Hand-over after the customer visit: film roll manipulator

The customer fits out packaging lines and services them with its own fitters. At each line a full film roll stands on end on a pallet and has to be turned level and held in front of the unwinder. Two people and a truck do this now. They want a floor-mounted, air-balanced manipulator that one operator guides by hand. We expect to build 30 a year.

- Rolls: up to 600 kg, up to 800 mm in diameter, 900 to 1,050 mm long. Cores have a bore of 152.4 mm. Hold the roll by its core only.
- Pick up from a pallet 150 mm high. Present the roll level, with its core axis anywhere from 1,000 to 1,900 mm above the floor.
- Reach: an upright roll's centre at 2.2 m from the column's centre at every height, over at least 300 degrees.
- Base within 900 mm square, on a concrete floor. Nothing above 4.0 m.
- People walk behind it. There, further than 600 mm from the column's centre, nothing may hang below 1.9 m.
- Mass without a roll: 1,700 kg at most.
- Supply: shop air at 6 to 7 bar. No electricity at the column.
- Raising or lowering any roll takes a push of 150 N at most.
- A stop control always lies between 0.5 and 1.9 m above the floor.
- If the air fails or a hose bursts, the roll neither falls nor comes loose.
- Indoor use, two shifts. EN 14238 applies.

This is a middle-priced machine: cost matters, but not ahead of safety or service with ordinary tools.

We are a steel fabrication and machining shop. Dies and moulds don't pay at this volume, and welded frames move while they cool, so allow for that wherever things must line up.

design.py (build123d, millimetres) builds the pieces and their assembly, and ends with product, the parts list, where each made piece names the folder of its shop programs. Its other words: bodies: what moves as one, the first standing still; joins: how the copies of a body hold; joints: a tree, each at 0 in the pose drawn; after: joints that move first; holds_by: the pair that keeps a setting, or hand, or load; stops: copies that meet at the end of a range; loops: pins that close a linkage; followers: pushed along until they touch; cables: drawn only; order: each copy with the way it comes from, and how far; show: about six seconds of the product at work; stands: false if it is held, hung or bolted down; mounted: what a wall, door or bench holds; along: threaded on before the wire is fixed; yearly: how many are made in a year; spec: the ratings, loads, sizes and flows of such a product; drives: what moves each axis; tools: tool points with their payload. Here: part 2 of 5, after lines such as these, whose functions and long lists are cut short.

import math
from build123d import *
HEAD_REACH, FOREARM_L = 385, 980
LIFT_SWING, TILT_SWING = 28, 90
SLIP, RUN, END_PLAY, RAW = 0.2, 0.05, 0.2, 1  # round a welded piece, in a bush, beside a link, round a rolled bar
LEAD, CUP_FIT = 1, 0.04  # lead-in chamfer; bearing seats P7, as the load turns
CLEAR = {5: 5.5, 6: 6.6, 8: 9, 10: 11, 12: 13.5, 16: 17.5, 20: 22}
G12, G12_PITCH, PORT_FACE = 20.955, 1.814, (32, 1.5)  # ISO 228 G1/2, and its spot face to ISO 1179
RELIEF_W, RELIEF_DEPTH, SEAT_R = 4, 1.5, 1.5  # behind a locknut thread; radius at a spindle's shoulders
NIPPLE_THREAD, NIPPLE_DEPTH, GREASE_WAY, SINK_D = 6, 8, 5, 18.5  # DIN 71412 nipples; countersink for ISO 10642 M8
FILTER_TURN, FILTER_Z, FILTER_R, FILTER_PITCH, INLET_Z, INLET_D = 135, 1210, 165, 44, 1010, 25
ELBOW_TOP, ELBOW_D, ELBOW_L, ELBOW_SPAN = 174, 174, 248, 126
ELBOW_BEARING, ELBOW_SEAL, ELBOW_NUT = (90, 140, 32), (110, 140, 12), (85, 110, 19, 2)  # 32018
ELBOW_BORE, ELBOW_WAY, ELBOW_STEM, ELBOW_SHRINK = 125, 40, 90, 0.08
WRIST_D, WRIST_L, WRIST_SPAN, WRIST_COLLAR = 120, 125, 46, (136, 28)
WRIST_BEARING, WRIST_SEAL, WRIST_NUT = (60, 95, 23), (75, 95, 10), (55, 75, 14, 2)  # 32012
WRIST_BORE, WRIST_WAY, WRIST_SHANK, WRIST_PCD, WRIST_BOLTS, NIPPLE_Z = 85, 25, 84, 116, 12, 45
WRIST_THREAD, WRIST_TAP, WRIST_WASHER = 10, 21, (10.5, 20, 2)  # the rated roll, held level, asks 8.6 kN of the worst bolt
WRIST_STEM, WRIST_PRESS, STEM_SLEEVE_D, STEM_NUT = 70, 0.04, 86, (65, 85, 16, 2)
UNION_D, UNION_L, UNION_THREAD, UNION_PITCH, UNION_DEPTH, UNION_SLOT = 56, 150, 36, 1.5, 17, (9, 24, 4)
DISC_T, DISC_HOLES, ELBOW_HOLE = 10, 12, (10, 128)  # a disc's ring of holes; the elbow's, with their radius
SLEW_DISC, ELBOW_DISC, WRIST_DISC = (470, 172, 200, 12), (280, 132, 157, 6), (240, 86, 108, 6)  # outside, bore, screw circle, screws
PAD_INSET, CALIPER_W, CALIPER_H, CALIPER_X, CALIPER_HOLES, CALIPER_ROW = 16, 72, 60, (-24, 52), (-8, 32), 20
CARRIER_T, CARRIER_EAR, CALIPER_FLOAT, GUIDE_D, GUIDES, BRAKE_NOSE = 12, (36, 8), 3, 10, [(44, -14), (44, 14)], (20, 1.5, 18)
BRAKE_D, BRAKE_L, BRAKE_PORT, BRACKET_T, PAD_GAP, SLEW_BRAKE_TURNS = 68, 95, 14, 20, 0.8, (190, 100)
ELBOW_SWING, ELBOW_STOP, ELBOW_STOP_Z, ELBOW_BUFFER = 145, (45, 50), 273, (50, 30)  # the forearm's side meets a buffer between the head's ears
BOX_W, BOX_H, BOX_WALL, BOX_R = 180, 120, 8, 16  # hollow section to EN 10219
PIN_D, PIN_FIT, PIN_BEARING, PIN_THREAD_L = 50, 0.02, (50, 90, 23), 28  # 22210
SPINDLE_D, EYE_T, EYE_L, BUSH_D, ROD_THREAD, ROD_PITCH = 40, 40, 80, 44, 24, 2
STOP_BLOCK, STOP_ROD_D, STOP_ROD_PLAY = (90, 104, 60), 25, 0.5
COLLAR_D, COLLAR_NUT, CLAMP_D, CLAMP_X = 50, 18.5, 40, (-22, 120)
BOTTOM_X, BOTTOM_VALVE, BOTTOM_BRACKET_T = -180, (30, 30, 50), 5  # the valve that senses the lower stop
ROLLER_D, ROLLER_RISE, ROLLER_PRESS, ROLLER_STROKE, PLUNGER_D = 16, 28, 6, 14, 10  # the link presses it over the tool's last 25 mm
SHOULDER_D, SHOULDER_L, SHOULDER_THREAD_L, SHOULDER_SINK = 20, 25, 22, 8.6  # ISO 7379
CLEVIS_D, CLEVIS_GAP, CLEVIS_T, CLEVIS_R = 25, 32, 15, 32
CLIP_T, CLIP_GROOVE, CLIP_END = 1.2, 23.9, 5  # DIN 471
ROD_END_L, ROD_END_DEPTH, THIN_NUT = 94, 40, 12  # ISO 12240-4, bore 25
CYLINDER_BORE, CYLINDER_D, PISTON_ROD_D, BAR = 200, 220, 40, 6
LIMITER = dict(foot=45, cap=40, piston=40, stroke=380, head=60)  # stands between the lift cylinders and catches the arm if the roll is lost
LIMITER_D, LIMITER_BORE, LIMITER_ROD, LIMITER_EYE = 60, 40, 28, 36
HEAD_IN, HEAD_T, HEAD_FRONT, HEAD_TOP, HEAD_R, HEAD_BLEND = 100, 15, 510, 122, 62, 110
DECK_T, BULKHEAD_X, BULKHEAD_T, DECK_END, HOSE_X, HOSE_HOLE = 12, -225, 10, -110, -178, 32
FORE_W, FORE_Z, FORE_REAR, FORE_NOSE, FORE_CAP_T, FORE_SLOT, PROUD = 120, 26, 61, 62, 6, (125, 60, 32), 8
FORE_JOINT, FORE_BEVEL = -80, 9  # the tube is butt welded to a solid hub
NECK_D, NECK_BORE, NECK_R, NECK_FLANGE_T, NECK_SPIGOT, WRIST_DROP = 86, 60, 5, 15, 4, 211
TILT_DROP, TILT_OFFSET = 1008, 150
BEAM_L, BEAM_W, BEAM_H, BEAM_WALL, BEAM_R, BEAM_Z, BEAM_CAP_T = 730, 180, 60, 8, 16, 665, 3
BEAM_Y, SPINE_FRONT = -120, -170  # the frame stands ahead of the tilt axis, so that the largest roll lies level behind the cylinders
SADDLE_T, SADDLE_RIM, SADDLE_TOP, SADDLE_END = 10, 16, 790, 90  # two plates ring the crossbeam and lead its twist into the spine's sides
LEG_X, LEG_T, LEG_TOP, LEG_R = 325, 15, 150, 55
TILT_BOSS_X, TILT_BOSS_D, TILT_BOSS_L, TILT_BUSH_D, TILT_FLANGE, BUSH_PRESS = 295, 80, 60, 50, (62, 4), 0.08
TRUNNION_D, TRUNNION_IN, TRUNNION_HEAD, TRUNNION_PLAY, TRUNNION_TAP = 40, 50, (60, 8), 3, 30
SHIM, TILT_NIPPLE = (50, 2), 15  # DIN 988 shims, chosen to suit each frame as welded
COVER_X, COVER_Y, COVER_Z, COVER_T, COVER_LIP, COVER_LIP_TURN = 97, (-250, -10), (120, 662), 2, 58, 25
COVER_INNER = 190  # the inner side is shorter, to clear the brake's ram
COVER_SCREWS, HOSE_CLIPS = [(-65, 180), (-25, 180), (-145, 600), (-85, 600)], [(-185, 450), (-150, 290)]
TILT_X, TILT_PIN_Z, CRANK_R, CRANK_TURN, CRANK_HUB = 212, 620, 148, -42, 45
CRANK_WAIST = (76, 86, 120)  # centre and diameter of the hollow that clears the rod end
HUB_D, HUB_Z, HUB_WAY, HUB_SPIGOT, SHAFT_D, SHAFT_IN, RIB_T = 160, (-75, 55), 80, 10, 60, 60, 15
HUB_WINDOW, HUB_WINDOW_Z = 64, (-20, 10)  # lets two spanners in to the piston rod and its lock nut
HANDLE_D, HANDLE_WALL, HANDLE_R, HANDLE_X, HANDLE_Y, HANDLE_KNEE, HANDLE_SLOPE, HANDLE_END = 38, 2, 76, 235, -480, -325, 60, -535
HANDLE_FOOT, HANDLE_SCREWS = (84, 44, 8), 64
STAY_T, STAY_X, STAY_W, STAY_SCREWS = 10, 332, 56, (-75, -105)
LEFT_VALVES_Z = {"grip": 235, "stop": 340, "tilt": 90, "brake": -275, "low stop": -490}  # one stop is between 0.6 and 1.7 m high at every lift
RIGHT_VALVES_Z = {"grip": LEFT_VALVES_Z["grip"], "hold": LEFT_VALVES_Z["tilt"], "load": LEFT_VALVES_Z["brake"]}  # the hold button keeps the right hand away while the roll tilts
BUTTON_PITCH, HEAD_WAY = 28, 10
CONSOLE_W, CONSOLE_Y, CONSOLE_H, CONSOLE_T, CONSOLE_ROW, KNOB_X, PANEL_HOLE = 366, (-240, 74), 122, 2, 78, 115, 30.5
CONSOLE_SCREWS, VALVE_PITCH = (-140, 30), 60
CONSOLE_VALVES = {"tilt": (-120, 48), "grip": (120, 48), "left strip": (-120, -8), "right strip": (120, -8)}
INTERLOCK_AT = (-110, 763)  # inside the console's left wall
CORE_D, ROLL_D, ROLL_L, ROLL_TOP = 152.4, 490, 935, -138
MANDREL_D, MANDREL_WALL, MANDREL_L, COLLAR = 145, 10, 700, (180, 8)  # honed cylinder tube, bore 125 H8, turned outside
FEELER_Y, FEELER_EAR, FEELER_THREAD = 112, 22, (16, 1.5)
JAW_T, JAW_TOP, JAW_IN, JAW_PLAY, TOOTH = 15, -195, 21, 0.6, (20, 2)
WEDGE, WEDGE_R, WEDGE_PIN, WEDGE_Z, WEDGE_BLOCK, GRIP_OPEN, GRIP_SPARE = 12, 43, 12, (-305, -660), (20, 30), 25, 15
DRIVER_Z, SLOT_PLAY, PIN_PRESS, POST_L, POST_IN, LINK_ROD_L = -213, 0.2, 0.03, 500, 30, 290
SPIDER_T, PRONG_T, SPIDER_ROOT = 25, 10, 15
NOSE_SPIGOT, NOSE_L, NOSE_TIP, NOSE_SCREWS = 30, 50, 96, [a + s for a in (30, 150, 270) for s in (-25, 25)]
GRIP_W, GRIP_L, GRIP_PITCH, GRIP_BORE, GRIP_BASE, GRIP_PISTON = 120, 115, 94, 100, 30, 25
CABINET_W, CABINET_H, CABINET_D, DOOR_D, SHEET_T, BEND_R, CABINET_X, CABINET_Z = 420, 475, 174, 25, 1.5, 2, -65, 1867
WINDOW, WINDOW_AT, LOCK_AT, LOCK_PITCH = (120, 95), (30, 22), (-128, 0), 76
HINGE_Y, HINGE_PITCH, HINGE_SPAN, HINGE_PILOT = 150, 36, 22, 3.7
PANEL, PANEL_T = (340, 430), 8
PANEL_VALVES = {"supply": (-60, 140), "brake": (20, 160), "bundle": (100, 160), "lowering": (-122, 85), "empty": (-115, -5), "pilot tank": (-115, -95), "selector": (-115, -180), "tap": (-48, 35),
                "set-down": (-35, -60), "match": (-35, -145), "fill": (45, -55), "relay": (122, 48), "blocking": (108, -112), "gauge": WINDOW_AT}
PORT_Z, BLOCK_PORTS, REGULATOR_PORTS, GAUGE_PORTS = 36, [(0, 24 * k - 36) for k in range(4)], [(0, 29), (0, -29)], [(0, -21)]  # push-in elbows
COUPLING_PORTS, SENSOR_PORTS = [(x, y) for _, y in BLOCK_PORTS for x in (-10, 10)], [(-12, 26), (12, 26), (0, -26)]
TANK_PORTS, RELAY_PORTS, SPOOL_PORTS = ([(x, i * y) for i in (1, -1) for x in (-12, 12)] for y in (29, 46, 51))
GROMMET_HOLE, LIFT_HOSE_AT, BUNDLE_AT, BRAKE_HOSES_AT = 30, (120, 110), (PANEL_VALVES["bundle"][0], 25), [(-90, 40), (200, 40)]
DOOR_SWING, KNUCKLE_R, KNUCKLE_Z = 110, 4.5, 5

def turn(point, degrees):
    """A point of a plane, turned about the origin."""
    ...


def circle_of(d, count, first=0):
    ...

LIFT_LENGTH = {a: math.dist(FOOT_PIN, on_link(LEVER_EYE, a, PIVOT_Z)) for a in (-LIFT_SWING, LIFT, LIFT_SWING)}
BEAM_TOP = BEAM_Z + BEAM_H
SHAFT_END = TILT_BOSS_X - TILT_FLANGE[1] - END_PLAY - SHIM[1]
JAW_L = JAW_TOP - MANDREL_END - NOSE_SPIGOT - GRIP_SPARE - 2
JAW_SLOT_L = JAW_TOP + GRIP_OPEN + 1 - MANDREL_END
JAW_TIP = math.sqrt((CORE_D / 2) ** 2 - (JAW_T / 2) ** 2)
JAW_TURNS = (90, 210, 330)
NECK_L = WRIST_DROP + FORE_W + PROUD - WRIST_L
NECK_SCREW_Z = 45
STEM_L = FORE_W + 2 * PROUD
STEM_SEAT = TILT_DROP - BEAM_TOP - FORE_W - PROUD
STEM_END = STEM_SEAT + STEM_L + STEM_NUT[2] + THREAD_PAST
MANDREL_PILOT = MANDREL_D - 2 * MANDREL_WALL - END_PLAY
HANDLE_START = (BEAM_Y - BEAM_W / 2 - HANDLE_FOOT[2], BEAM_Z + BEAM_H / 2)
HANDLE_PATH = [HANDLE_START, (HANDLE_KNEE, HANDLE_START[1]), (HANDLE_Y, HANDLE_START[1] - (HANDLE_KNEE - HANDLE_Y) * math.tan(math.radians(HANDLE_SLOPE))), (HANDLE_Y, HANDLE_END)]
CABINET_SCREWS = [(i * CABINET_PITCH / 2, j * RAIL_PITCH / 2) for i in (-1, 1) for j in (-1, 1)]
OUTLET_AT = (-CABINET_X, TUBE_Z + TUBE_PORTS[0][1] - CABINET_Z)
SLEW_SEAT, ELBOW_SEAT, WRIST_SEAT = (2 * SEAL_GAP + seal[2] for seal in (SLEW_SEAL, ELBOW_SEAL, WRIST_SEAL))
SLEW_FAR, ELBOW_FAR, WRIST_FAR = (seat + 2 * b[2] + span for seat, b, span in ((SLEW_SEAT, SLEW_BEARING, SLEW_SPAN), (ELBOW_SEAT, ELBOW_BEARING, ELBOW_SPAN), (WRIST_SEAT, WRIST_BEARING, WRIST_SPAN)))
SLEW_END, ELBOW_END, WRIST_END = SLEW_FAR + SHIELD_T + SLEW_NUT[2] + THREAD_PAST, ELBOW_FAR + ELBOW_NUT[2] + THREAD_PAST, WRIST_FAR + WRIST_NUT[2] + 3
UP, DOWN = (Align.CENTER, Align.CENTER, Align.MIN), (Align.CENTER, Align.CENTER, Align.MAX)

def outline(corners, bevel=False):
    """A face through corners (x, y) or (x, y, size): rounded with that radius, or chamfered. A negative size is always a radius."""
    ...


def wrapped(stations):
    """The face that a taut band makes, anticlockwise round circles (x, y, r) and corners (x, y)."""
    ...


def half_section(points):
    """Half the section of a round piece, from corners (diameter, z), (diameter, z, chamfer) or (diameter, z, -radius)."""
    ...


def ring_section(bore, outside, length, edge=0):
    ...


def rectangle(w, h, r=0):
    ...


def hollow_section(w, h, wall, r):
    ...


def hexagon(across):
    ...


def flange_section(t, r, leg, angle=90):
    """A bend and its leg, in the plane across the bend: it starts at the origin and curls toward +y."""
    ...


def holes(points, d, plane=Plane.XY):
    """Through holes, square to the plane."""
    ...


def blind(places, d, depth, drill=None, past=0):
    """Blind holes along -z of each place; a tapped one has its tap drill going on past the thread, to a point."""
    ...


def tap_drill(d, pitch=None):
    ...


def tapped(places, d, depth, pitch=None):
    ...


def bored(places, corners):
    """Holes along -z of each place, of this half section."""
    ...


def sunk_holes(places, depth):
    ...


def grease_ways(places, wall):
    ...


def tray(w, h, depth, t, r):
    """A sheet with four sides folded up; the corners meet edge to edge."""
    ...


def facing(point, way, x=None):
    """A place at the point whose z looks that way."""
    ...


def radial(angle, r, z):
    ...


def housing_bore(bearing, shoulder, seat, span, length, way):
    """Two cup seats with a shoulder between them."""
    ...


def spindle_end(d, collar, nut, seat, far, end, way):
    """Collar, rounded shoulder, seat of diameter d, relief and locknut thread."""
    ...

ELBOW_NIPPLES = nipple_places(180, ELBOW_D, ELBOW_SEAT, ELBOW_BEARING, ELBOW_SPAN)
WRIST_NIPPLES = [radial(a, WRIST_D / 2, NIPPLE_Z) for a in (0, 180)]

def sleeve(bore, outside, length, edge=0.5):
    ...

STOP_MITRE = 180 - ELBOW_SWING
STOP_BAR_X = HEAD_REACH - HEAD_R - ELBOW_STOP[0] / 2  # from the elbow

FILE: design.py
STOP_BAR_END = (STOP_BAR_X * math.sin(math.radians(STOP_MITRE)) - FORE_W / 2 - ELBOW_BUFFER[1]) / math.cos(math.radians(STOP_MITRE))
BUFFER_SEATS = [facing((0, i * STOP_BAR_END, 0), (*turn((0, i), i * STOP_MITRE), 0)) for i in (-1, 1)]


def make_elbow_stop():  # its ends lie parallel to the folded forearm
    (w, h), slant = ELBOW_STOP, ELBOW_STOP[0] / 2 * math.tan(math.radians(STOP_MITRE))
    with BuildPart() as p:
        extrude(outline([(j * w / 2, i * (STOP_BAR_END + j * slant)) for i, j in ((-1, -1), (-1, 1), (1, 1), (1, -1))]), h / 2, both=True)
        tapped(BUFFER_SEATS, 10, 18)
    return p.part


def make_head_bulkhead():
    with BuildPart() as p:
        extrude(rectangle(2 * HEAD_IN, HEAD_TOP + HEAD_R - 2 * DECK_T), BULKHEAD_T)
    return p.part


def make_elbow_housing():  # stands proud of the head's roof and floor, for a fillet all round at each
    with BuildPart() as p:
        revolve(half_section([(ELBOW_D, 0, LEAD), (ELBOW_D, -ELBOW_L, LEAD), *housing_bore(ELBOW_BEARING, ELBOW_BORE, ELBOW_SEAT, ELBOW_SPAN, ELBOW_L, -1)]))
        tapped([Pos(*q) for q in circle_of(*ELBOW_DISC[2:])], 8, 18)
        grease_ways(ELBOW_NIPPLES, (ELBOW_D - ELBOW_BORE) / 2)
    return p.part


def make_elbow_spindle():  # its stem is shrunk into the forearm's hub, which rests on its collar
    top, stem = FORE_Z + FORE_W, ELBOW_STEM + ELBOW_SHRINK
    with BuildPart() as p:
        revolve(half_section([(ELBOW_WAY, top, 2), (stem, top, LEAD), (stem, FORE_Z, -SEAT_R), (ELBOW_SEAL[0], FORE_Z, LEAD),
                              *spindle_end(ELBOW_BEARING[0], ELBOW_SEAL[0], ELBOW_NUT, ELBOW_SEAT, ELBOW_FAR, ELBOW_END, -1), (ELBOW_WAY, -ELBOW_END, 2)]))
    return p.part


HUB_NOSE = FORE_JOINT + BOX_WALL + SLIP - FORE_BEVEL


def make_forearm_hub():  # its bevelled nose enters the tube and backs the weld
    half, mouth = FORE_W / 2, ELBOW_STEM + 4 * LEAD
    with BuildPart() as p:
        extrude(Plane.YZ.offset(HUB_NOSE) * rectangle(FORE_W, FORE_W, BOX_R), FORE_REAR - HUB_NOSE)
        chamfer(p.faces().sort_by(Axis.X)[0].edges(), FORE_BEVEL)
        bored([Pos()], [(0, half), (ELBOW_STEM, half), (ELBOW_STEM, 2 * LEAD - half), (mouth, -half), (0, -half)])
    return p.part


def make_forearm_tube():
    reach, length, width = FORE_SLOT
    with BuildPart() as p:
        extrude(Plane.YZ.offset(FORE_JOINT) * hollow_section(FORE_W, FORE_W, BOX_WALL, BOX_R), -FORE_JOINT - FOREARM_L - FORE_NOSE)
        holes([(-FOREARM_L, 0)], NECK_D + SLIP)
        with BuildSketch(Plane.XY.offset(FORE_W / 2)):
            with Locations((-reach, 0), (reach - FOREARM_L, 0)):
                SlotOverall(length, width)
        extrude(amount=-2 * BOX_WALL, mode=Mode.SUBTRACT)
    return p.part


def make_tube_cap():
    with BuildPart() as p:
        extrude(rectangle(FORE_W - 4, FORE_W - 4, BOX_R - 2), FORE_CAP_T)
    return p.part


def make_wrist_neck():  # in one piece with its flange
    spigot, d = WRIST_BEARING[1] - CUP_FIT - RUN, WRIST_COLLAR[0]
    with BuildPart() as p:
        revolve(half_section([(NECK_BORE, -NECK_SPIGOT, LEAD), (spigot, -NECK_SPIGOT, LEAD), (spigot, 0), (d, 0, LEAD), (d, NECK_FLANGE_T, LEAD), (NECK_D, NECK_FLANGE_T, -NECK_R), (NECK_D, NECK_L, LEAD), (NECK_BORE, NECK_L, LEAD)]))
        holes(circle_of(WRIST_PCD, WRIST_BOLTS, 180 / WRIST_BOLTS), CLEAR[WRIST_THREAD])
        blind([radial(90, NECK_D / 2, NECK_SCREW_Z)], 8, NECK_D - NECK_BORE)
    return p.part


def make_wrist_body():
    d, t = WRIST_COLLAR
    with BuildPart() as p:
        revolve(half_section([(WRIST_D, 0, LEAD), (WRIST_D, WRIST_L - t - (d - WRIST_D) / 2), (d, WRIST_L - t), (d, WRIST_L, LEAD), *housing_bore(WRIST_BEARING, WRIST_BORE, WRIST_SEAT, WRIST_SPAN, WRIST_L, 1)]))
        tapped([Pos(*q, WRIST_L) for q in circle_of(WRIST_PCD, WRIST_BOLTS, 180 / WRIST_BOLTS)], WRIST_THREAD, WRIST_TAP)
        tapped([Pos(*q) * Rot(180, 0, 0) for q in circle_of(*WRIST_DISC[2:])], 6, 13)
        grease_ways(WRIST_NIPPLES, (WRIST_D - WRIST_BORE) / 2)
    return p.part


def make_wrist_shaft():  # its stem is pressed through the spine's sleeve, and the tool hangs on a locknut
    step, core, floor = -DISC_T - 2, tap_drill(UNION_THREAD, UNION_PITCH), WRIST_END - UNION_DEPTH
    stem = spindle_end(WRIST_STEM + WRIST_PRESS, WRIST_SHANK, STEM_NUT, STEM_SEAT, STEM_SEAT + STEM_L, STEM_END, -1)
    with BuildPart() as p:
        revolve(half_section([(WRIST_WAY, -STEM_END, LEAD), *reversed(stem), (WRIST_SHANK, step, LEAD), (WRIST_SEAL[0], step, -SEAT_R),
                              *spindle_end(WRIST_BEARING[0], WRIST_SEAL[0], WRIST_NUT, WRIST_SEAT, WRIST_FAR, WRIST_END, 1),
                              (UNION_THREAD, WRIST_END), (UNION_THREAD, floor), (core, floor), (core, floor - 4), (WRIST_WAY, floor - 4)]))
    return p.part


# ======== Tool frame
def make_spine():
    with BuildPart() as p:
        extrude(Plane.XZ.offset(-SPINE_FRONT) * hollow_section(FORE_W, FORE_W, BOX_WALL, BOX_R), SPINE_FRONT - TILT_OFFSET - FORE_NOSE)
        holes([(0, TILT_OFFSET)], STEM_SLEEVE_D + SLIP)
        blind([Pos(0, y, FORE_W / 2) for y in CONSOLE_SCREWS], 6, 2 * BOX_WALL)
    return p.part


def make_stem_sleeve():
    with BuildPart() as p:
        revolve(half_section([(STEM_SLEEVE_D, 0, 0.5), (STEM_SLEEVE_D, STEM_L, 0.5), (WRIST_STEM, STEM_L, 2 * LEAD), (WRIST_STEM, 0, LEAD)]))
    return p.part


def make_crossbeam():
    with BuildPart() as p:
        extrude(Plane.YZ * hollow_section(BEAM_W, BEAM_H, BEAM_WALL, BEAM_R), BEAM_L / 2, both=True)
        blind([facing((i * HANDLE_X + j * HANDLE_SCREWS / 2, -BEAM_W / 2, 0), (0, -1, 0)) for i in (-1, 1) for j in (-1, 1)], 8, 2 * BEAM_WALL)
    return p.part


def make_saddle():  # slid along the crossbeam against the spine, and welded all round to both
    front, rear, low = BEAM_Y - BEAM_W / 2 - SADDLE_RIM, BEAM_Y + BEAM_W / 2 + SADDLE_RIM, BEAM_Z - SADDLE_RIM
    flat, r = BEAM_TOP + BOX_R, BEAM_R + SADDLE_RIM
    with BuildPart() as p:
        extrude(outline([(front, low, r), (rear, low, 2 * r), (SADDLE_END, flat + 20, 10), (SADDLE_END, SADDLE_TOP, 10), (SPINE_FRONT + 30, SADDLE_TOP, r), (front, flat, r)]), SADDLE_T)
        extrude(Pos(BEAM_Y, BEAM_Z + (BEAM_H - RAW) / 2) * rectangle(BEAM_W + RAW, BEAM_H + RAW, BEAM_R), SADDLE_T, mode=Mode.SUBTRACT)
    return p.part


def make_beam_diaphragm():  # welded in from the crossbeam's end, over a leg
    with BuildPart() as p:
        extrude(rectangle(BEAM_W - 2 * BEAM_WALL - RAW, BEAM_H - 2 * BEAM_WALL - RAW, BEAM_R - BEAM_WALL), SADDLE_T)
    return p.part


def make_beam_cap():
    with BuildPart() as p:
        extrude(rectangle(BEAM_W - 4, BEAM_H - 4, BEAM_R - 2), BEAM_CAP_T)
    return p.part


def make_leg():
    with BuildPart() as p:
        extrude(wrapped([(BEAM_Y + LEG_TOP / 2, BEAM_Z), (BEAM_Y - LEG_TOP / 2, BEAM_Z), (-LEG_R, 60), (0, 0, LEG_R)]), LEG_T)
        holes([(0, 0)], TILT_BOSS_D + SLIP)
        holes(COVER_SCREWS, 6)
    return p.part


TILT_GREASE = radial(0, TILT_BOSS_D / 2, TILT_NIPPLE)


def make_tilt_boss():
    with BuildPart() as p:
        revolve(ring_section(TILT_BUSH_D, TILT_BOSS_D, TILT_BOSS_L, LEAD))
        grease_ways([TILT_GREASE], (TILT_BOSS_D - TILT_BUSH_D) / 2)
    return p.part


def make_tilt_bush():  # its bore closes to size when it is pressed in
    (d, t), bore, seat = TILT_FLANGE, TRUNNION_D + BUSH_PRESS, TILT_BUSH_D + BUSH_PRESS
    with BuildPart() as p:
        revolve(half_section([(bore, -t, 0.5), (d, -t, 0.5), (d, 0), (seat, 0), (seat, TILT_BOSS_L - 2, LEAD), (bore, TILT_BOSS_L - 2, 0.5)]))
        blind([TILT_GREASE], GREASE_WAY, TILT_BOSS_D / 2)
    return p.part


TRUNNION_L = TILT_BOSS_X + TILT_BOSS_L + TRUNNION_PLAY - SHAFT_END + TRUNNION_IN


def make_trunnion():
    d, t = TRUNNION_HEAD
    with BuildPart() as p:
        revolve(half_section([(CLEAR[12], 0), (TRUNNION_D - RUN, 0, LEAD), (TRUNNION_D - RUN, TRUNNION_L), (d, TRUNNION_L), (d, TRUNNION_L + t, LEAD), (20, TRUNNION_L + t), (20, TRUNNION_L + t - 13), (CLEAR[12], TRUNNION_L + t - 13)]))
    return p.part


def make_stay_ledge():
    with BuildPart() as p:
        extrude(outline([(-STAY_W / 2, STAY_SCREWS[1] - 16, 6), (STAY_W / 2, STAY_SCREWS[1] - 16, 6), (STAY_W / 2, -LEG_R), (-STAY_W / 2, -LEG_R)]), STAY_T)
        holes([(0, y) for y in STAY_SCREWS], 8)
    return p.part


def make_handle_stay():
    with BuildPart() as p:
        extrude(wrapped([(HANDLE_X, HANDLE_Y, 30), (STAY_X, STAY_SCREWS[1] - 60, STAY_W / 2), (STAY_X + STAY_W / 2, STAY_SCREWS[0] + 15), (STAY_X - STAY_W / 2, STAY_SCREWS[0] + 15), (STAY_X - STAY_W / 2, STAY_SCREWS[1] - 60)]), STAY_T)
        holes([(HANDLE_X, HANDLE_Y)], HANDLE_D + SLIP)
        holes([(STAY_X, y) for y in STAY_SCREWS], CLEAR[8])
    return p.part


def make_handle_foot():
    with BuildPart() as p:
        extrude(rectangle(*HANDLE_FOOT[:2], 8), HANDLE_FOOT[2])
        holes([(i * HANDLE_SCREWS / 2, 0) for i in (-1, 1)], CLEAR[8])
    return p.part


def valve_screws(heights):
    return [z + i * BUTTON_PITCH / 2 for z in heights for i in (-1, 1)]


def handle(valves, outer):  # the screw heads pass the outer wall
    with BuildPart() as p:
        with BuildLine(Plane.YZ) as path:
            FilletPolyline(*HANDLE_PATH, radius=HANDLE_R)
        with BuildSketch(Plane(origin=(0, *HANDLE_START), z_dir=(0, -1, 0))):
            Circle(HANDLE_D / 2)
            Circle(HANDLE_D / 2 - HANDLE_WALL, mode=Mode.SUBTRACT)
        sweep(path=path.line)
        holes([(HANDLE_Y, z) for z in valve_screws(valves)], CLEAR[5], Plane.YZ)
        blind([facing((outer * HANDLE_D / 2, HANDLE_Y, z), (outer, 0, 0)) for z in valve_screws(valves)], HEAD_WAY, 3 * HANDLE_WALL)
    return p.part


def make_left_handle():
    return handle(LEFT_VALVES_Z.values(), -1)


def make_right_handle():
    return handle(RIGHT_VALVES_Z.values(), 1)


COVER_W, COVER_H, COVER_D = LEG_X + LEG_T + COVER_T - COVER_X, COVER_Z[1] - COVER_Z[0], COVER_Y[1] - COVER_Y[0]


def cylinder_cover(hand):
    """Drawn with its face on XY, seen from inside; hand is the side that is screwed to the leg."""
    t, bend = COVER_T, COVER_T + BEND_R
    with BuildPart() as p:
        extrude(rectangle(COVER_W - 2 * bend, COVER_H), t)
        for a, depth in ((90 - 90 * hand, COVER_D), (90 + 90 * hand, COVER_INNER)):
            extrude(Rot(0, 0, a) * Pos(COVER_W / 2 - bend, 0) * Plane.XZ.location * flange_section(t, BEND_R, depth - bend), COVER_H / 2, both=True)
        extrude(Pos(0, -COVER_H / 2 - 2) * rectangle(COVER_W - 2 * bend, 4), t)
        extrude(Rot(0, 0, -90) * Pos(COVER_H / 2 + 4, 0) * Plane.XZ.location * flange_section(t, BEND_R, COVER_LIP - 6, COVER_LIP_TURN), COVER_W / 2 - bend, both=True)
        for side, points, screw in ((hand, COVER_SCREWS, 6), (-hand, HOSE_CLIPS, 5)):
            blind([facing((side * COVER_W / 2, z - sum(COVER_Z) / 2, y - COVER_Y[0]), (side, 0, 0)) for y, z in points], CLEAR[screw], 2 * t)
    return p.part


def make_left_cover():
    return cylinder_cover(1)


def make_right_cover():
    return cylinder_cover(-1)


CONSOLE_D, CONSOLE_TOP = CONSOLE_Y[1] - CONSOLE_Y[0], BEAM_TOP + FORE_W + CONSOLE_T


def make_console():
    """Drawn upside down, its front at +y."""
    with BuildPart() as p:
        tray(CONSOLE_W, CONSOLE_D, CONSOLE_H - 1, CONSOLE_T, BEND_R)
        extrude(Pos(0, CONSOLE_D / 2 - CONSOLE_T / 2, CONSOLE_H - 1) * rectangle(CONSOLE_W - 2 * CONSOLE_T - 0.4, CONSOLE_T), 22)
        extrude(Pos(0, -CONSOLE_D / 2, -1) * rectangle(FORE_W + 2 * SADDLE_T + 4, 4 * (CONSOLE_T + BEND_R)), CONSOLE_H + 2, mode=Mode.SUBTRACT)  # spine and saddles pass here
        blind([facing((x, CONSOLE_D / 2, CONSOLE_ROW), (0, 1, 0)) for x in (-KNOB_X, 0, KNOB_X)], PANEL_HOLE, 2 * CONSOLE_T)
        holes([(0, sum(CONSOLE_Y) / 2 - y) for y in CONSOLE_SCREWS], CLEAR[6])
        holes([(x + i * VALVE_PITCH / 2, sum(CONSOLE_Y) / 2 - y) for x, y in CONSOLE_VALVES.values() for i in (-1, 1)], CLEAR[5])
        blind([facing((-CONSOLE_W / 2, sum(CONSOLE_Y) / 2 - INTERLOCK_AT[0] + i * VALVE_PITCH / 2, CONSOLE_TOP - INTERLOCK_AT[1]), (-1, 0, 0)) for i in (-1, 1)], CLEAR[5], 2 * CONSOLE_T)
    return p.part


# ======== Yoke and mandrel
GRIP_SCREWS = [(i * GRIP_PITCH / 2, j * GRIP_PITCH / 2) for i in (-1, 1) for j in (-1, 1)]

def make_yoke_hub():
    low, high = HUB_Z
    with BuildPart() as p:
        revolve(half_section([(HUB_WAY, high), (HUB_D, high, LEAD), (HUB_D, low, LEAD), (MANDREL_PILOT, low), (MANDREL_PILOT, low - HUB_SPIGOT, LEAD), (HUB_WAY, low - HUB_SPIGOT)]))
        with Locations(radial(0, SHAFT_IN, 0), radial(180, SHAFT_IN, 0)):
            Cylinder((SHAFT_D + SLIP) / 2, HUB_D / 2, align=UP, mode=Mode.SUBTRACT)
        extrude(Plane.XZ * wrapped([(0, z, HUB_WINDOW / 2) for z in HUB_WINDOW_Z]), HUB_D / 2, mode=Mode.SUBTRACT)
        tapped([Pos(*q, high) for q in GRIP_SCREWS], 10, 20)
    return p.part


def make_yoke_shaft():
    length = SHAFT_END - SHAFT_IN
    with BuildPart() as p:
        revolve(half_section([(0, 0), (SHAFT_D, 0, LEAD), (SHAFT_D, length, LEAD), (TRUNNION_D, length, LEAD), (TRUNNION_D, length - TRUNNION_IN), (0, length - TRUNNION_IN)]))
        tapped([Pos(0, 0, length - TRUNNION_IN)], 12, TRUNNION_TAP)
    return p.part


def make_yoke_rib():
    end = TILT_X - CLEVIS_GAP / 2 - CLEVIS_T
    with BuildPart() as p:
        extrude(outline([(HUB_D / 2, SHAFT_D / 2), (end, SHAFT_D / 2), (end, SHAFT_D / 2 + 8), (HUB_D / 2, HUB_Z[1])]), RIB_T)
    return p.part


def make_crank():
    with BuildPart() as p:
        extrude(wrapped([(0, 0, CRANK_HUB), (CRANK_R, 0, CLEVIS_R)]), CLEVIS_T)
        holes([(0, 0)], SHAFT_D + SLIP)
        holes([(CRANK_R, 0)], CLEVIS_D)
        holes([CRANK_WAIST[:2]], CRANK_WAIST[2])
    return p.part


def make_mandrel_tube():
    with BuildPart() as p:
        revolve(ring_section(MANDREL_D - 2 * MANDREL_WALL, MANDREL_D, MANDREL_L))
        for a in JAW_TURNS:
            w, top = JAW_T + JAW_PLAY, JAW_SLOT_L + (JAW_T + JAW_PLAY) / 2
            extrude(Rot(0, 0, a) * Plane.YZ.location * outline([(-w / 2, -1), (w / 2, -1), (w / 2, top, w / 2), (-w / 2, top, w / 2)]), MANDREL_D, mode=Mode.SUBTRACT)
        sunk_holes([radial(a, MANDREL_D / 2, NOSE_SPIGOT / 2) for a in NOSE_SCREWS], 2 * MANDREL_WALL)
    return p.part


def make_mandrel_collar():  # its ear carries the feeler that finds the roll
    with BuildPart() as p:
        extrude(wrapped([(0, 0, COLLAR[0] / 2), (0, FEELER_Y, FEELER_EAR)]), COLLAR[1])
        holes([(0, 0)], MANDREL_D + SLIP)
        holes([(0, FEELER_Y)], FEELER_THREAD[0])
    return p.part


def make_mandrel_nose():
    with BuildPart() as p:
        revolve(half_section([(0, NOSE_SPIGOT), (MANDREL_PILOT, NOSE_SPIGOT, LEAD), (MANDREL_PILOT, 0), (MANDREL_D, 0), (MANDREL_D, -8), (NOSE_TIP, -NOSE_L), (0, -NOSE_L)]))
        tapped([radial(a, MANDREL_PILOT / 2, NOSE_SPIGOT / 2) for a in NOSE_SCREWS], 8, 18)
        tapped([Pos(0, 0, NOSE_SPIGOT)], 16, POST_IN + 3)
    return p.part


def jaw_slots():
    """Width and ends of a jaw's slots: two slanted ones for the fixed blocks, and a level one for the driver's pin."""
    ends = lambda more: [(WEDGE_R - s * math.tan(math.radians(WEDGE)), s) for s in (-GRIP_OPEN - more, GRIP_SPARE + more)]
    return [(WEDGE_BLOCK[0] + SLOT_PLAY, [(r, z + s) for r, s in ends(WEDGE_BLOCK[1] / 2 + 1)]) for z in WEDGE_Z] + [(WEDGE_PIN + SLOT_PLAY, [(r, DRIVER_Z) for r, _ in ends(2)])]


def make_wedge_block():  # its slot sets its slant as the pin is pressed through; greased on assembly
    with BuildPart() as p:
        extrude(rectangle(*WEDGE_BLOCK), JAW_T / 2, both=True)
        holes([(0, 0)], WEDGE_PIN - PIN_PRESS)
    return p.part


def make_jaw():
    pitch, depth = TOOTH
    teeth = [q for k in range(int(JAW_L // pitch) - 1) for y in [JAW_TOP - JAW_L + pitch * (k + 1)] for q in ((JAW_TIP - depth, y - 4), (JAW_TIP, y), (JAW_TIP, y + 4), (JAW_TIP - depth, y + 5))]
    with BuildPart() as p:
        extrude(outline([(JAW_IN, JAW_TOP - JAW_L), (JAW_TIP - depth, JAW_TOP - JAW_L), *teeth, (JAW_TIP - depth, JAW_TOP), (JAW_IN, JAW_TOP)]), JAW_T)
        for width, slot in jaw_slots():
            extrude(wrapped([(*q, width / 2) for q in slot]), JAW_T, mode=Mode.SUBTRACT)
    return p.part


PRONG_OUT = JAW_T / 2 + JAW_PLAY + PRONG_T


def make_spider(tips=MANDREL_PILOT):  # its tips bear in the tube's bore
    gap = JAW_T / 2 + JAW_PLAY
    fork = [(PRONG_OUT * math.tan(math.radians(30)), -PRONG_OUT, 4), (tips, -PRONG_OUT), (tips, -gap), (SPIDER_ROOT, -gap), (SPIDER_ROOT, gap), (tips, gap), (tips, PRONG_OUT)]
    with BuildPart() as p:
        extrude(outline([(*turn(q, a), *q[2:]) for a in JAW_TURNS for q in fork]), SPIDER_T)
        Cylinder(tips / 2, SPIDER_T, align=UP, mode=Mode.INTERSECT)
        holes([(0, 0)], 16.5)
        with Locations(*[Rot(0, 0, a) * Pos(WEDGE_R, 0, SPIDER_T / 2) * Rot(90, 0, 0) for a in JAW_TURNS]):
            Cylinder((WEDGE_PIN - PIN_PRESS) / 2, 2 * PRONG_OUT, mode=Mode.SUBTRACT)
    return p.part


# ======== Cabinet; z points out of the door
def hinge_holes(depth):
    return [facing((CABINET_W / 2, i * HINGE_Y + j * HINGE_PITCH / 2, depth - HINGE_SPAN / 2 + 0.5), (1, 0, 0)) for i in (-1, 1) for j in (-1, 1)]


HOSE_WAYS = [facing((LIFT_HOSE_AT[0], -CABINET_H / 2, LIFT_HOSE_AT[1]), (0, -1, 0)), facing((BUNDLE_AT[0], CABINET_H / 2, BUNDLE_AT[1]), (0, 1, 0)), *(facing((-CABINET_W / 2, *q), (-1, 0, 0)) for q in BRAKE_HOSES_AT), facing((*OUTLET_AT, 0), (0, 0, -1))]


def make_cabinet():
    with BuildPart() as p:
        tray(CABINET_W, CABINET_H, CABINET_D, SHEET_T, BEND_R)
        holes(CABINET_SCREWS, CLEAR[8])
        blind(HOSE_WAYS, GROMMET_HOLE, 4)
        blind(hinge_holes(CABINET_D), HINGE_PILOT, 4)
    return p.part


def make_door():
    """Drawn face down, so its y points down."""
    with BuildPart() as p:
        tray(CABINET_W, CABINET_H, DOOR_D, SHEET_T, BEND_R)
        extrude(Pos(WINDOW_AT[0], -WINDOW_AT[1]) * rectangle(*WINDOW, 4), SHEET_T, mode=Mode.SUBTRACT)
        holes([LOCK_AT], 20)
        holes([(LOCK_AT[0], LOCK_AT[1] + i * LOCK_PITCH / 2) for i in (-1, 1)], CLEAR[5])
        blind(hinge_holes(DOOR_D), HINGE_PILOT, 4)
    return p.part


def make_window():
    with BuildPart() as p:
        extrude(rectangle(WINDOW[0] + 24, WINDOW[1] + 24, 6), 3)
    return p.part


def make_lock_keeper():
    with BuildPart() as p:
        extrude(rectangle(36, 50), 3)
    return p.part


PANEL_SCREWS = [(x + i * VALVE_PITCH / 2, y) for x, y in PANEL_VALVES.values() for i in (-1, 1)]


def make_valve_panel():
    with BuildPart() as p:
        extrude(rectangle(*PANEL, 8), PANEL_T)
        holes(CABINET_SCREWS, CLEAR[8])
        holes([OUTLET_AT], GROMMET_HOLE + 8)
        holes(PANEL_SCREWS, 5)
    return p.part


# ======== Standard parts; rod ends, the air swivel and valves are each drawn as one solid
HEX = {8: (13, 5.3, 6.8), 10: (16, 6.4, 8.4), 16: (24, 10, 14.8), 20: (30, 12.5, 18), 24: (36, 15, 21.5)}  # across flats, bolt head, nut
CAP_HEAD = {5: 8.5, 6: 10, 8: 13, 10: 16, 12: 18, 16: 24, 20: 30}


def shank(d, length):
    return [(0, -length), (d, -length, 0.6), (d, 0)]


def make_hex_bolt(d, length):
    with BuildPart() as p:
        revolve(half_section([*shank(d, length), (0, 0)]))
        extrude(hexagon(HEX[d][0]), HEX[d][1])
    return p.part


def socket_screw(section, top, key):
    with BuildPart() as p:
        revolve(half_section(section))
        extrude(Pos(0, 0, top) * hexagon(key), -0.6 * key, mode=Mode.SUBTRACT)
    return p.part


def make_cap_screw(d, length):
    return socket_screw([*shank(d, length), (CAP_HEAD[d], 0), (CAP_HEAD[d], d, d / 10), (0, d)], d, 0.8 * d)


def make_button_screw(d, length):
    head, h = {5: (9.5, 2.75), 6: (10.5, 3.3)}[d]
    return socket_screw([*shank(d, length), (head, 0), (head, 0.4), (0.8 * head, 0.7 * h), (0.5 * head, h), (0, h)], h, d - 2)


def make_sunk_screw(d, length):
    head = 2.24 * d
    return socket_screw([(0, -length), (d, -length, 0.8), (d, (d - head) / 2), (head, 0), (0, 0)], 0, 0.65 * d)


def make_set_screw(d, length):
    return socket_screw([*shank(d, length), (0, 0)], 0, d / 2)


def make_tapping_screw():
    return socket_screw([*shank(4.8, 9.5), (9.5, 0), (9.5, 3.7, 1.5), (0, 3.7)], 3.7, 3)


def make_shoulder_screw():  # ISO 7379
    end, d = -SHOULDER_L - SHOULDER_THREAD_L, SHOULDER_D - RUN
    return socket_screw([(0, end), (16, end, 1), (16, -SHOULDER_L), (d, -SHOULDER_L), (d, 0), (30, 0), (30, 14, 1), (0, 14)], 14, 10)


def make_nut(d, h=None):
    with BuildPart() as p:
        extrude(hexagon(HEX[d][0]), h or HEX[d][2])
        Hole(d / 2)
    return p.part


def make_stud(d, length):
    with BuildPart() as p:
        revolve(half_section([(0, -length), (d, -length, 0.6), (d, 0, 0.6), (0, 0)]))
    return p.part


def make_dowel():
    return sleeve(0, WEDGE_PIN, 35, 1)


def make_circlip():  # DIN 471
    with BuildPart() as p:
        revolve(ring_section(CLIP_GROOVE, 31, CLIP_T))
        extrude(Pos(15, 0) * rectangle(12, 4), CLIP_T, mode=Mode.SUBTRACT)
    return p.part


def make_collar_nut():
    """Its collar on z = 0."""
    with BuildPart() as p:
        extrude(hexagon(HEX[ROD_THREAD][0]), COLLAR_NUT)
        Cylinder(COLLAR_D / 2, 6, align=UP)
        Hole(ROD_THREAD / 2)
    return p.part


def make_o_ring():
    with BuildPart() as p:
        Torus(18.5, 1.5)
    return p.part


def make_elbow_buffer():
    d, h = ELBOW_BUFFER
    with BuildPart() as p:
        revolve(half_section([*shank(10, 15), (d, 0), (d, h, -4), (0, h)]))
    return p.part


def make_locknut(sizes):  # three screws in its face lock it, from the open end of its housing; they are drawn as their sockets
    d, outside, t = sizes[:3]
    with BuildPart() as p:
        revolve(half_section([(d, 0), (outside, 0, 2), (outside, t, 1), (d, t)]))
        with PolarLocations(outside / 2, 4):
            Box(outside / 16, outside / 12, t, align=UP, mode=Mode.SUBTRACT)
        for q in circle_of((d + outside) / 2, 3, 45):
            extrude(Pos(*q, t) * hexagon(3), -3, mode=Mode.SUBTRACT)
    return p.part


def raceway(sizes):
    d, outside, t = sizes
    return outside - 0.2 * (outside - d), outside - 0.42 * (outside - d)


def make_cone(sizes):
    """Inner ring with its rollers; the face that takes the thrust is at z = 0."""
    wide, narrow = raceway(sizes)
    d, outside, t = sizes
    with BuildPart() as p:
        revolve(half_section([(d, 0, SEAT_R), (wide - 3, 0), (wide - 0.1, 0.2 * t), (narrow - 0.1, t - 1), (d + 6, t - 1), (d, t - 1)]))
    return p.part


def make_cup(sizes):
    wide, narrow = raceway(sizes)
    d, outside, t = sizes
    with BuildPart() as p:
        revolve(half_section([(wide, 0.2 * t), (outside, 0.2 * t), (outside, t, 1), (narrow, t), (narrow, t - 1)]))
    return p.part


def make_roller_ring(outer):
    d, outside, t = PIN_BEARING
    with BuildPart() as p:
        if outer:
            revolve(half_section([(outside, 0, 1), (outside, t, 1), (68, t), (68, t - 2), (79, t - 2), (79, 2), (68, 2), (68, 0)]))
        else:
            revolve(half_section([(d, 0, 1), (64, 0), (64, 2.05), (78.9, 2.05), (78.9, t - 2.05), (64, t - 2.05), (64, t), (d, t, 1)]))
    return p.part


def make_lip_seal(sizes):
    d, outside, t = sizes
    with BuildPart() as p:
        revolve(half_section([(outside, 0), (outside, t), (outside - 5, t), (outside - 5, 3), (d + 7, 3), (d + 7, t - 2), (d, t - 2), (d, t - 4), (d + 3, 0)]))
    return p.part


def cylinder_length(s):
    return s["foot"] + s["cap"] + s["piston"] + s["stroke"] + s["head"]


def make_cylinder_barrel(s, ports):
    """Along z from the pin of its rear eye; ports are tees on its +x side."""
    low, top = s["foot"], cylinder_length(s)
    floor, roof, wall = low + s["cap"], top - s["head"], CYLINDER_BORE + 10
    with BuildPart() as p:
        revolve(half_section([(0, low), (CYLINDER_D, low, 3), (CYLINDER_D, floor - 15), (wall, floor - 15), (wall, top - 20), (CYLINDER_D, top - 20), (CYLINDER_D, top, 3), (PISTON_ROD_D + 0.1, top), (PISTON_ROD_D + 0.1, roof), (CYLINDER_BORE, roof), (CYLINDER_BORE, floor), (0, floor)]))
        extrude(Plane.XZ * wrapped([(45, low), (-45, low), (0, 0, s["eye"] / 2 + 18)]), s["eye_t"] / 2, both=True)
        holes([(0, 0)], s["eye"], Plane.XZ)
        for z in ports:
            with Locations(Pos(wall / 2 + 10, 0, z)):
                Box(34, 56, 26)
    return p.part


def make_cylinder_rod(s, length):
    """From its shoulder at z = 0 back to the piston; the thread stands beyond."""
    with BuildPart() as p:
        revolve(half_section([(0, -length), (CYLINDER_BORE - 0.1, -length), (CYLINDER_BORE - 0.1, s["piston"] - length), (PISTON_ROD_D, s["piston"] - length), (PISTON_ROD_D, 0), (ROD_THREAD, 0), (ROD_THREAD, 35, 1), (0, 35)]))
    return p.part


def limiter_eye(way):
    """About its pin; its foot lies along z."""
    foot = way * LIMITER["foot"]
    extrude(Plane.XZ * wrapped([(way * 22, foot), (-way * 22, foot), (0, 0, LIMITER_EYE)]), EYE_T / 2, both=True)
    holes([(0, 0)], SPINDLE_D, Plane.XZ)


def make_limiter_barrel():  # its oil reserve and valves are left out
    low, top = LIMITER["foot"], cylinder_length(LIMITER)
    floor, roof = low + LIMITER["cap"], top - LIMITER["head"]
    with BuildPart() as p:
        revolve(half_section([(0, low), (LIMITER_D, low), (LIMITER_D, top, 2), (LIMITER_ROD + 0.1, top), (LIMITER_ROD + 0.1, roof), (LIMITER_BORE, roof), (LIMITER_BORE, floor), (0, floor)]))
        limiter_eye(1)
    return p.part


def make_limiter_rod():
    """From the pin of its eye back to the piston."""
    neck, end = -LIMITER["foot"], LIMITER["foot"] + LIMITER["cap"] + 20 - LIFT_LENGTH[LIFT_SWING]
    with BuildPart() as p:
        revolve(half_section([(0, end), (LIMITER_BORE - 0.1, end), (LIMITER_BORE - 0.1, end + LIMITER["piston"]), (LIMITER_ROD, end + LIMITER["piston"]), (LIMITER_ROD, neck), (0, neck)]))
        limiter_eye(-1)
    return p.part


def make_rod_end():
    with BuildPart() as p:
        revolve(half_section([(0, -24), (22, -24), (31, -48), (31, -74), (38, -76), (38, -ROD_END_L), (ROD_THREAD, -ROD_END_L), (ROD_THREAD, ROD_END_DEPTH - ROD_END_L), (0, ROD_END_DEPTH - ROD_END_L)]))
        with Locations(Rot(90, 0, 0)):
            Cylinder(CLEVIS_R, 22)
            Cylinder(17, CLEVIS_GAP - 1)
        holes([(0, 0)], CLEVIS_D, Plane.XZ)
    return p.part


GRIP_ROD_END = HUB_Z[1] - 10 - GRIP_OPEN


def make_grip_barrel():
    roof = GRIP_BASE + GRIP_SPARE + GRIP_PISTON + GRIP_OPEN + END_PLAY
    with BuildPart() as p:
        extrude(rectangle(GRIP_W, GRIP_W, 10), GRIP_L)
        revolve(half_section([(0, 0), (30.1, 0), (30.1, GRIP_BASE), (GRIP_BORE, GRIP_BASE), (GRIP_BORE, roof), (0, roof)]), mode=Mode.SUBTRACT)
        holes(GRIP_SCREWS, CLEAR[10])
        with Locations((-22, 0, GRIP_L), (22, 0, GRIP_L)):
            Cylinder(8, 14, align=UP)
    return p.part


def make_grip_rod():  # with spanner flats at its end
    under = HUB_Z[1] + GRIP_BASE + GRIP_SPARE - GRIP_ROD_END
    with BuildPart() as p:
        revolve(half_section([(0, 30), (16, 30), (16, 0), (30, 0), (30, under), (GRIP_BORE - 0.1, under), (GRIP_BORE - 0.1, under + GRIP_PISTON), (0, under + GRIP_PISTON)]))
        with Locations((-15, 0), (15, 0)):
            Box(3, 30, 9, align=UP, mode=Mode.SUBTRACT)
    return p.part


CALIPER_THREADS = [(x, z) for x in CALIPER_HOLES for z in (-CALIPER_ROW, CALIPER_ROW)]


def caliper_section():
    (inner, outer), h, throat = CALIPER_X, CALIPER_H / 2, DISC_T / 2 + 4
    return Plane.XZ * outline([(inner, -h, 4), (outer, -h), (outer, h), (inner, h), (inner, throat), (PAD_INSET + 6, throat, 3), (PAD_INSET + 6, -throat, 3), (inner, -throat)])


def make_caliper():  # the body floats along two pins of its carrier, so that both pads close; the two are drawn as one solid
    (ear, t), outer, gap = CARRIER_EAR, CALIPER_X[1], CALIPER_H / 2 + CALIPER_FLOAT
    with BuildPart() as p:
        extrude(Pos(0, CARRIER_T / 2 - CALIPER_W / 2) * caliper_section(), CARRIER_T / 2, both=True)
        with Locations(((ear + outer) / 2, -CARRIER_T / 2)):
            Box(outer - ear, CALIPER_W - CARRIER_T, 2 * (gap + t))
        with Locations(((ear + outer) / 2, 0)):
            Box(outer - ear, CALIPER_W - 2 * CARRIER_T, 2 * gap, mode=Mode.SUBTRACT)
        with Locations(*GUIDES):
            Cylinder(GUIDE_D / 2, 2 * gap)
        holes(CALIPER_THREADS, 8, Plane.XZ)
        extrude(caliper_section(), CALIPER_W / 2 - CARRIER_T - 0.5, both=True)
        with Locations((0, 0, CALIPER_H / 2)):
            Cylinder(BRAKE_NOSE[0] / 2, BRAKE_NOSE[2] + 1, align=DOWN, mode=Mode.SUBTRACT)
    return p.part


def make_brake_pad():
    return sleeve(0, 2 * PAD_INSET, 4 - PAD_GAP)


def make_brake_cylinder():
    with BuildPart() as p:
        revolve(half_section([*shank(*BRAKE_NOSE[::2]), (BRAKE_D, 0, 1), (BRAKE_D, 10), (BRAKE_D - 2, 10), (BRAKE_D - 2, BRAKE_L - 12), (BRAKE_D, BRAKE_L - 12), (BRAKE_D, BRAKE_L, 2), (14, BRAKE_L), (14, BRAKE_L + BRAKE_PORT), (0, BRAKE_L + BRAKE_PORT)]))
    return p.part


def make_rod_brake():  # along x, about the rod that it clamps
    start, end = CLAMP_X
    with BuildPart() as p:
        with Locations(facing((start, 0, 0), (1, 0, 0))):
            Cylinder(CLAMP_D / 2, end - start, align=UP)
        with Locations((end - 15, 0, 0)):
            Cylinder(6, CLAMP_D / 2 + 10, align=DOWN)
        holes([(0, 0)], STOP_ROD_D + 0.1)
    return p.part


def fitting(thread, across, body, bore=0):
    """A threaded air fitting: thread (d, length) below z = 0, a hexagon, and a turned body of (diameter, z)."""
    with BuildPart() as p:
        revolve(half_section([(0, -thread[1]), (thread[0], -thread[1], 1), (thread[0], 0), *body, (0, body[-1][1])]))
        extrude(hexagon(across), 8)
        if bore:
            Hole(bore / 2)
    return p.part


def make_air_swivel():
    return fitting((G12, 14), 30, [(28, 0), (28, 45), (20, 45), (20, 60)], 12)


def make_feeler_valve():
    return fitting((FEELER_THREAD[0], COLLAR[1]), 27, [(26, 0), (26, 45), (12, 45), (12, 55)])


def make_outlet_fitting():
    return fitting((G12, 12), 27, [(24, 0), (24, 24)], 12)


def make_drain_cock():
    return fitting((G12, 12), 27, [(18, 0), (18, 24), (30, 24), (30, 32)])


def make_safety_valve():
    return fitting((G12, 12), 27, [(22, 0), (22, 40), (12, 44), (12, 54)])


def make_grease_nipple():
    with BuildPart() as p:
        revolve(half_section([*shank(NIPPLE_THREAD, 5), (4.5, 0), (4.5, 5), (6.5, 6.5), (4.5, 9), (0, 9)]))
        extrude(hexagon(7), 3)
    return p.part


def make_air_plug():
    return fitting((13, 20), 19, [(16, 0), (16, 18), (13, 20), (16, 24), (13, 34)], 10)


def make_union_rotor():  # its six passages are drawn as one
    with BuildPart() as p:
        revolve(half_section([(0, -14), (UNION_THREAD, -14, 1), (UNION_THREAD, 20), (40, 20), (40, 26), (UNION_THREAD, 26), (UNION_THREAD, UNION_L - 8), (0, UNION_L - 8)]))
        extrude(hexagon(41), 8)
        Hole(10)
    return p.part


def make_union_stator():  # it floats on the rotor; a screw stands loosely in its slot and keeps it from turning
    w, length, depth = UNION_SLOT
    with BuildPart() as p:
        revolve(half_section([(36.1, 8.1), (UNION_D, 8.1), (UNION_D, UNION_L, 2), (20, UNION_L), (20, UNION_L - 7.9), (36.1, UNION_L - 7.9), (36.1, 26.05), (40.1, 26.05), (40.1, 19.95), (36.1, 19.95)]))
        with Locations((0, UNION_D / 2, WRIST_L + NECK_SCREW_Z - WRIST_END)):
            Box(w, 2 * depth, length, mode=Mode.SUBTRACT)
    return p.part


def make_filter_regulator():
    """Its back on y = 0, the body toward +y."""
    with BuildPart() as p:
        extrude(Pos(0, 32, -25) * rectangle(64, 64, 6), 50)
        revolve(Pos(0, 32) * half_section([(0, -140), (12, -140), (12, -125), (50, -122, 6), (50, -25), (44, -25), (44, 45), (36, 45), (36, 75, 3), (0, 75)]), Axis((0, 32, 0), (0, 0, 1)))
        with Locations((42, 32, -5), (0, 74, -5)):
            Box(22, 22, 40)
        blind([facing((i * FILTER_PITCH / 2, 0, 0), (0, -1, 0)) for i in (-1, 1)], 8, 14)
    return p.part


def panel_valve(size, ports, tower=()):
    """A valve on a foot with two screw holes; tower is its bonnet, knob or pilot head, as (diameter, z)."""
    with BuildPart() as p:
        extrude(rectangle(VALVE_PITCH + 16, 30, 4), 5)
        extrude(rectangle(*size[:2], 4), size[2])
        if tower:
            revolve(half_section([(0, 5), *tower, (0, tower[-1][1])]))
        with Locations(*[(*q, 12) for q in ports]):
            Cylinder(8, PORT_Z - 12, align=UP)
        holes([(i * VALVE_PITCH / 2, 0) for i in (-1, 1)], CLEAR[5])
    return p.part


def make_pilot_regulator():
    return panel_valve((46, 46, 30), REGULATOR_PORTS, [(40, 5), (40, 62), (20, 70), (20, 88), (34, 88), (34, 108)])


def make_relay():
    return panel_valve((48, 80, 34), RELAY_PORTS, [(44, 5), (44, 54), (48, 54), (48, 84), (14, 90), (14, 104)])


def make_spool_valve():
    return panel_valve((42, 90, 34), SPOOL_PORTS, [(14, 5), (14, 50)])


def make_manifold():
    return panel_valve((30, 100, 28), BLOCK_PORTS)


def make_tube_coupling():
    return panel_valve((42, 100, 28), COUPLING_PORTS)


def make_pilot_tank():
    return panel_valve((46, 46, 30), TANK_PORTS, [(40, 5), (40, 40), (48, 44), (48, 140), (40, 144)])


def make_poppet_valve():
    return panel_valve((42, 42, 30), SENSOR_PORTS, [(30, 5), (30, 55), (14, 55), (14, 70)])


def make_fill_valve():
    return panel_valve((30, 46, 30), REGULATOR_PORTS, [(14, 5), (14, 55)])


def make_lowering_valve():
    return panel_valve((42, 46, 30), REGULATOR_PORTS, [(24, 5), (24, 50), (40, 50), (40, 66)])


VALVE_PORTS, STRIP_PORTS, STRIP_ROW, STRIP_REACH = (-40, -20, 0, 20, 40), (-40, 0, 40), 17, 28


def make_hung_valve(front=()):
    """Five ports underneath; a terminal strip has more in front."""
    with BuildPart() as p:
        extrude(rectangle(104, 36, 3), 36)
        with Locations(*[(x, 0, 36) for x in VALVE_PORTS]):
            Cylinder(9, 14, align=UP)
        for x in front:
            with Locations(facing((x, 0, STRIP_ROW), (0, 1, 0))):
                Cylinder(10, STRIP_REACH, align=UP)
        blind([Pos(i * VALVE_PITCH / 2, 0) * Rot(180, 0, 0) for i in (-1, 1)], 5, 12)
    return p.part


def make_hose_clip():
    with BuildPart() as p:
        extrude(rectangle(14, 20, 3), 10)
        Hole(2.5)
    return p.part


def make_cabinet_gauge():
    return panel_valve((30, 30, 30), GAUGE_PORTS, [(16, 5), (16, 110), (50, 110), (50, 140)])


def make_panel_regulator():
    """Its shoulder on z = 0, the knob through the panel toward +z."""
    with BuildPart() as p:
        revolve(half_section([(0, -70), (14, -70), (14, -56), (42, -56, 2), (42, 0), (30, 0), (30, 12), (27, 12), (27, 38, 3), (0, 38)]))
    return p.part


def make_panel_gauge():
    with BuildPart() as p:
        revolve(half_section([(0, -34), (12, -34), (12, -22), (30, -22), (30, 0), (46, 0), (46, 10, 2), (0, 10)]))
    return p.part


def make_panel_nut():
    with BuildPart() as p:
        extrude(hexagon(36), 6)
        Hole(15)
    return p.part


def hand_valve(size, head, heights=(0,)):
    """Its side on x = 0, its heads toward the operator at -y."""
    with BuildPart() as p:
        extrude(Plane.XZ * Pos(size[0] / 2, 0) * rectangle(size[0], size[2], 5), size[1] / 2, both=True)
        for place in [facing((size[0] / 2, -size[1] / 2, z), (0, -1, 0)) for z in heights]:
            revolve(place * half_section([(0, 0), *head, (0, head[-1][1])]), Axis.Z.located(place))
        with Locations((size[0] / 2, size[1] / 2 + 5, 0)):
            Cylinder(6, 12, rotation=(90, 0, 0))
        blind([facing((0, 0, z), (-1, 0, 0)) for z in valve_screws([0])], 5, 14)
    return p.part


def make_grip_button():
    return hand_valve((36, 44, 110), [(29, 0), (29, 8), (22, 8), (22, 13)], (-30, 30))


def make_stop_button():
    return hand_valve((50, 44, 52), [(24, 0), (24, 14), (40, 14), (40, 20), (28, 26)])


def make_hold_button():
    return hand_valve((40, 44, 46), [(24, 0), (24, 8), (30, 8), (30, 14)])


def make_lever_valve():
    return hand_valve((40, 44, 46), [(24, 0), (24, 8), (8, 10), (8, 40), (18, 42), (18, 56)])


BOTTOM_PORTS = [(BOTTOM_VALVE[0] / 2, -BOTTOM_VALVE[1] / 2 - 11, z) for z in (-8, 8)]


def make_bottom_valve():
    """Its side on x = 0, its ports toward -y."""
    w, depth, h = BOTTOM_VALVE
    with BuildPart() as p:
        with Locations((w / 2, 0, 0)):
            Box(w, depth, h)
        with Locations(*[facing(q, (0, 1, 0)) for q in BOTTOM_PORTS]):
            Cylinder(5, 12, align=UP)
        with Locations((w / 2, 0, h / 2)):
            Cylinder(PLUNGER_D / 2 + RUN, 6 + ROLLER_STROKE, align=DOWN, mode=Mode.SUBTRACT)
        blind([facing((0, 0, z), (-1, 0, 0)) for z in valve_screws([0])], 5, 7.5)
    return p.part


def make_valve_plunger():  # about its roller, which is drawn in one with it
    with BuildPart() as p:
        Cylinder(PLUNGER_D / 2, ROLLER_RISE + 6, align=DOWN)
        Cylinder(ROLLER_D / 2, PLUNGER_D + 2, rotation=(0, 90, 0))
    return p.part


def make_plug(outside, seat, bore=0, cap=5, length=14):
    """A rubber plug, with or without a way for a hose; its stem is drawn before it is squeezed."""
    stem = seat + 0.6
    with BuildPart() as p:
        revolve(half_section([(bore, -cap), (outside, -cap, 1.5), (outside, 0), (stem, 0), (stem, length, 1), (bore, length)]))
    return p.part


def make_grommet():
    with BuildPart() as p:
        revolve(half_section([(24, -4.5), (34, -4.5), (34, -SHEET_T), (GROMMET_HOLE, -SHEET_T), (GROMMET_HOLE, 0), (36, 0), (36, 3, 1), (24, 3)]))
    return p.part


def make_hinge_leaf(side):
    """The cabinet's leaf (-1) has the middle knuckle, the pin and the stop; the door's leaf (1) has the outer knuckles."""
    length, pin = HINGE_PITCH + 18, Pos(0, 0, KNUCKLE_Z) * Rot(90, 0, 0)
    middle, ends = [pin], [pin * Pos(0, 0, i * length / 3) for i in (-1, 1)]
    with BuildPart() as p:
        extrude(Pos(side * (HINGE_SPAN + 17) / 4, 0) * rectangle((HINGE_SPAN + 15) / 2, length), 2)
        with Locations(*(ends if side < 0 else middle)):
            Cylinder(KNUCKLE_R + 0.1, length / 3 + 0.1, mode=Mode.SUBTRACT)
        with Locations(*(middle if side < 0 else ends)):
            Cylinder(KNUCKLE_R, length / 3 - 0.1)
        with Locations(pin):
            Cylinder(2 + RUN * (side > 0), length, mode=Mode.ADD if side < 0 else Mode.SUBTRACT)
        if side < 0:
            with Locations(Pos(0, 0, KNUCKLE_Z) * Rot(0, -DOOR_SWING, 0) * Pos(5, 0, 2 - KNUCKLE_Z)):
                Box(10, length / 3 - 2, 3, align=UP)
        holes([(side * HINGE_SPAN / 2, j * HINGE_PITCH / 2) for j in (-1, 1)], 5.2)
    return p.part


def make_lock():
    with BuildPart() as p:
        extrude(rectangle(26, 104, 12), 12)
        Cylinder(9.5, 14, align=DOWN)
        Cylinder(6 + RUN, 14, align=DOWN, mode=Mode.SUBTRACT)
        with Locations((0, 28, 12)):
            Cylinder(9, 4, align=UP)
        with Locations((0, -18, 12)):
            Box(14, 50, 5, align=UP)
        blind([Pos(0, i * LOCK_PITCH / 2) * Rot(180, 0, 0) for i in (-1, 1)], 5, 9.5)
    return p.part


def make_lock_cam():
    with BuildPart() as p:
        Cylinder(6, 37.9, align=DOWN)
        extrude(Pos(-24, 0, -40.9) * rectangle(68, 18, 6), 3)
    return p.part


def make_roll():
    return sleeve(CORE_D, ROLL_D, ROLL_L, 6)


# ======== Places
def upright(y):
    """For a plate that stands in the arm's plane, its thickness from y toward the viewer."""
    return Pos(0, y, 0) * Plane.XZ.location


def across(x):
    """For a plate that stands across x, its thickness from x on."""
    return Pos(x, 0, 0) * Plane.YZ.location


def sides(inner, t):
    return [upright(-inner), upright(inner + t)]
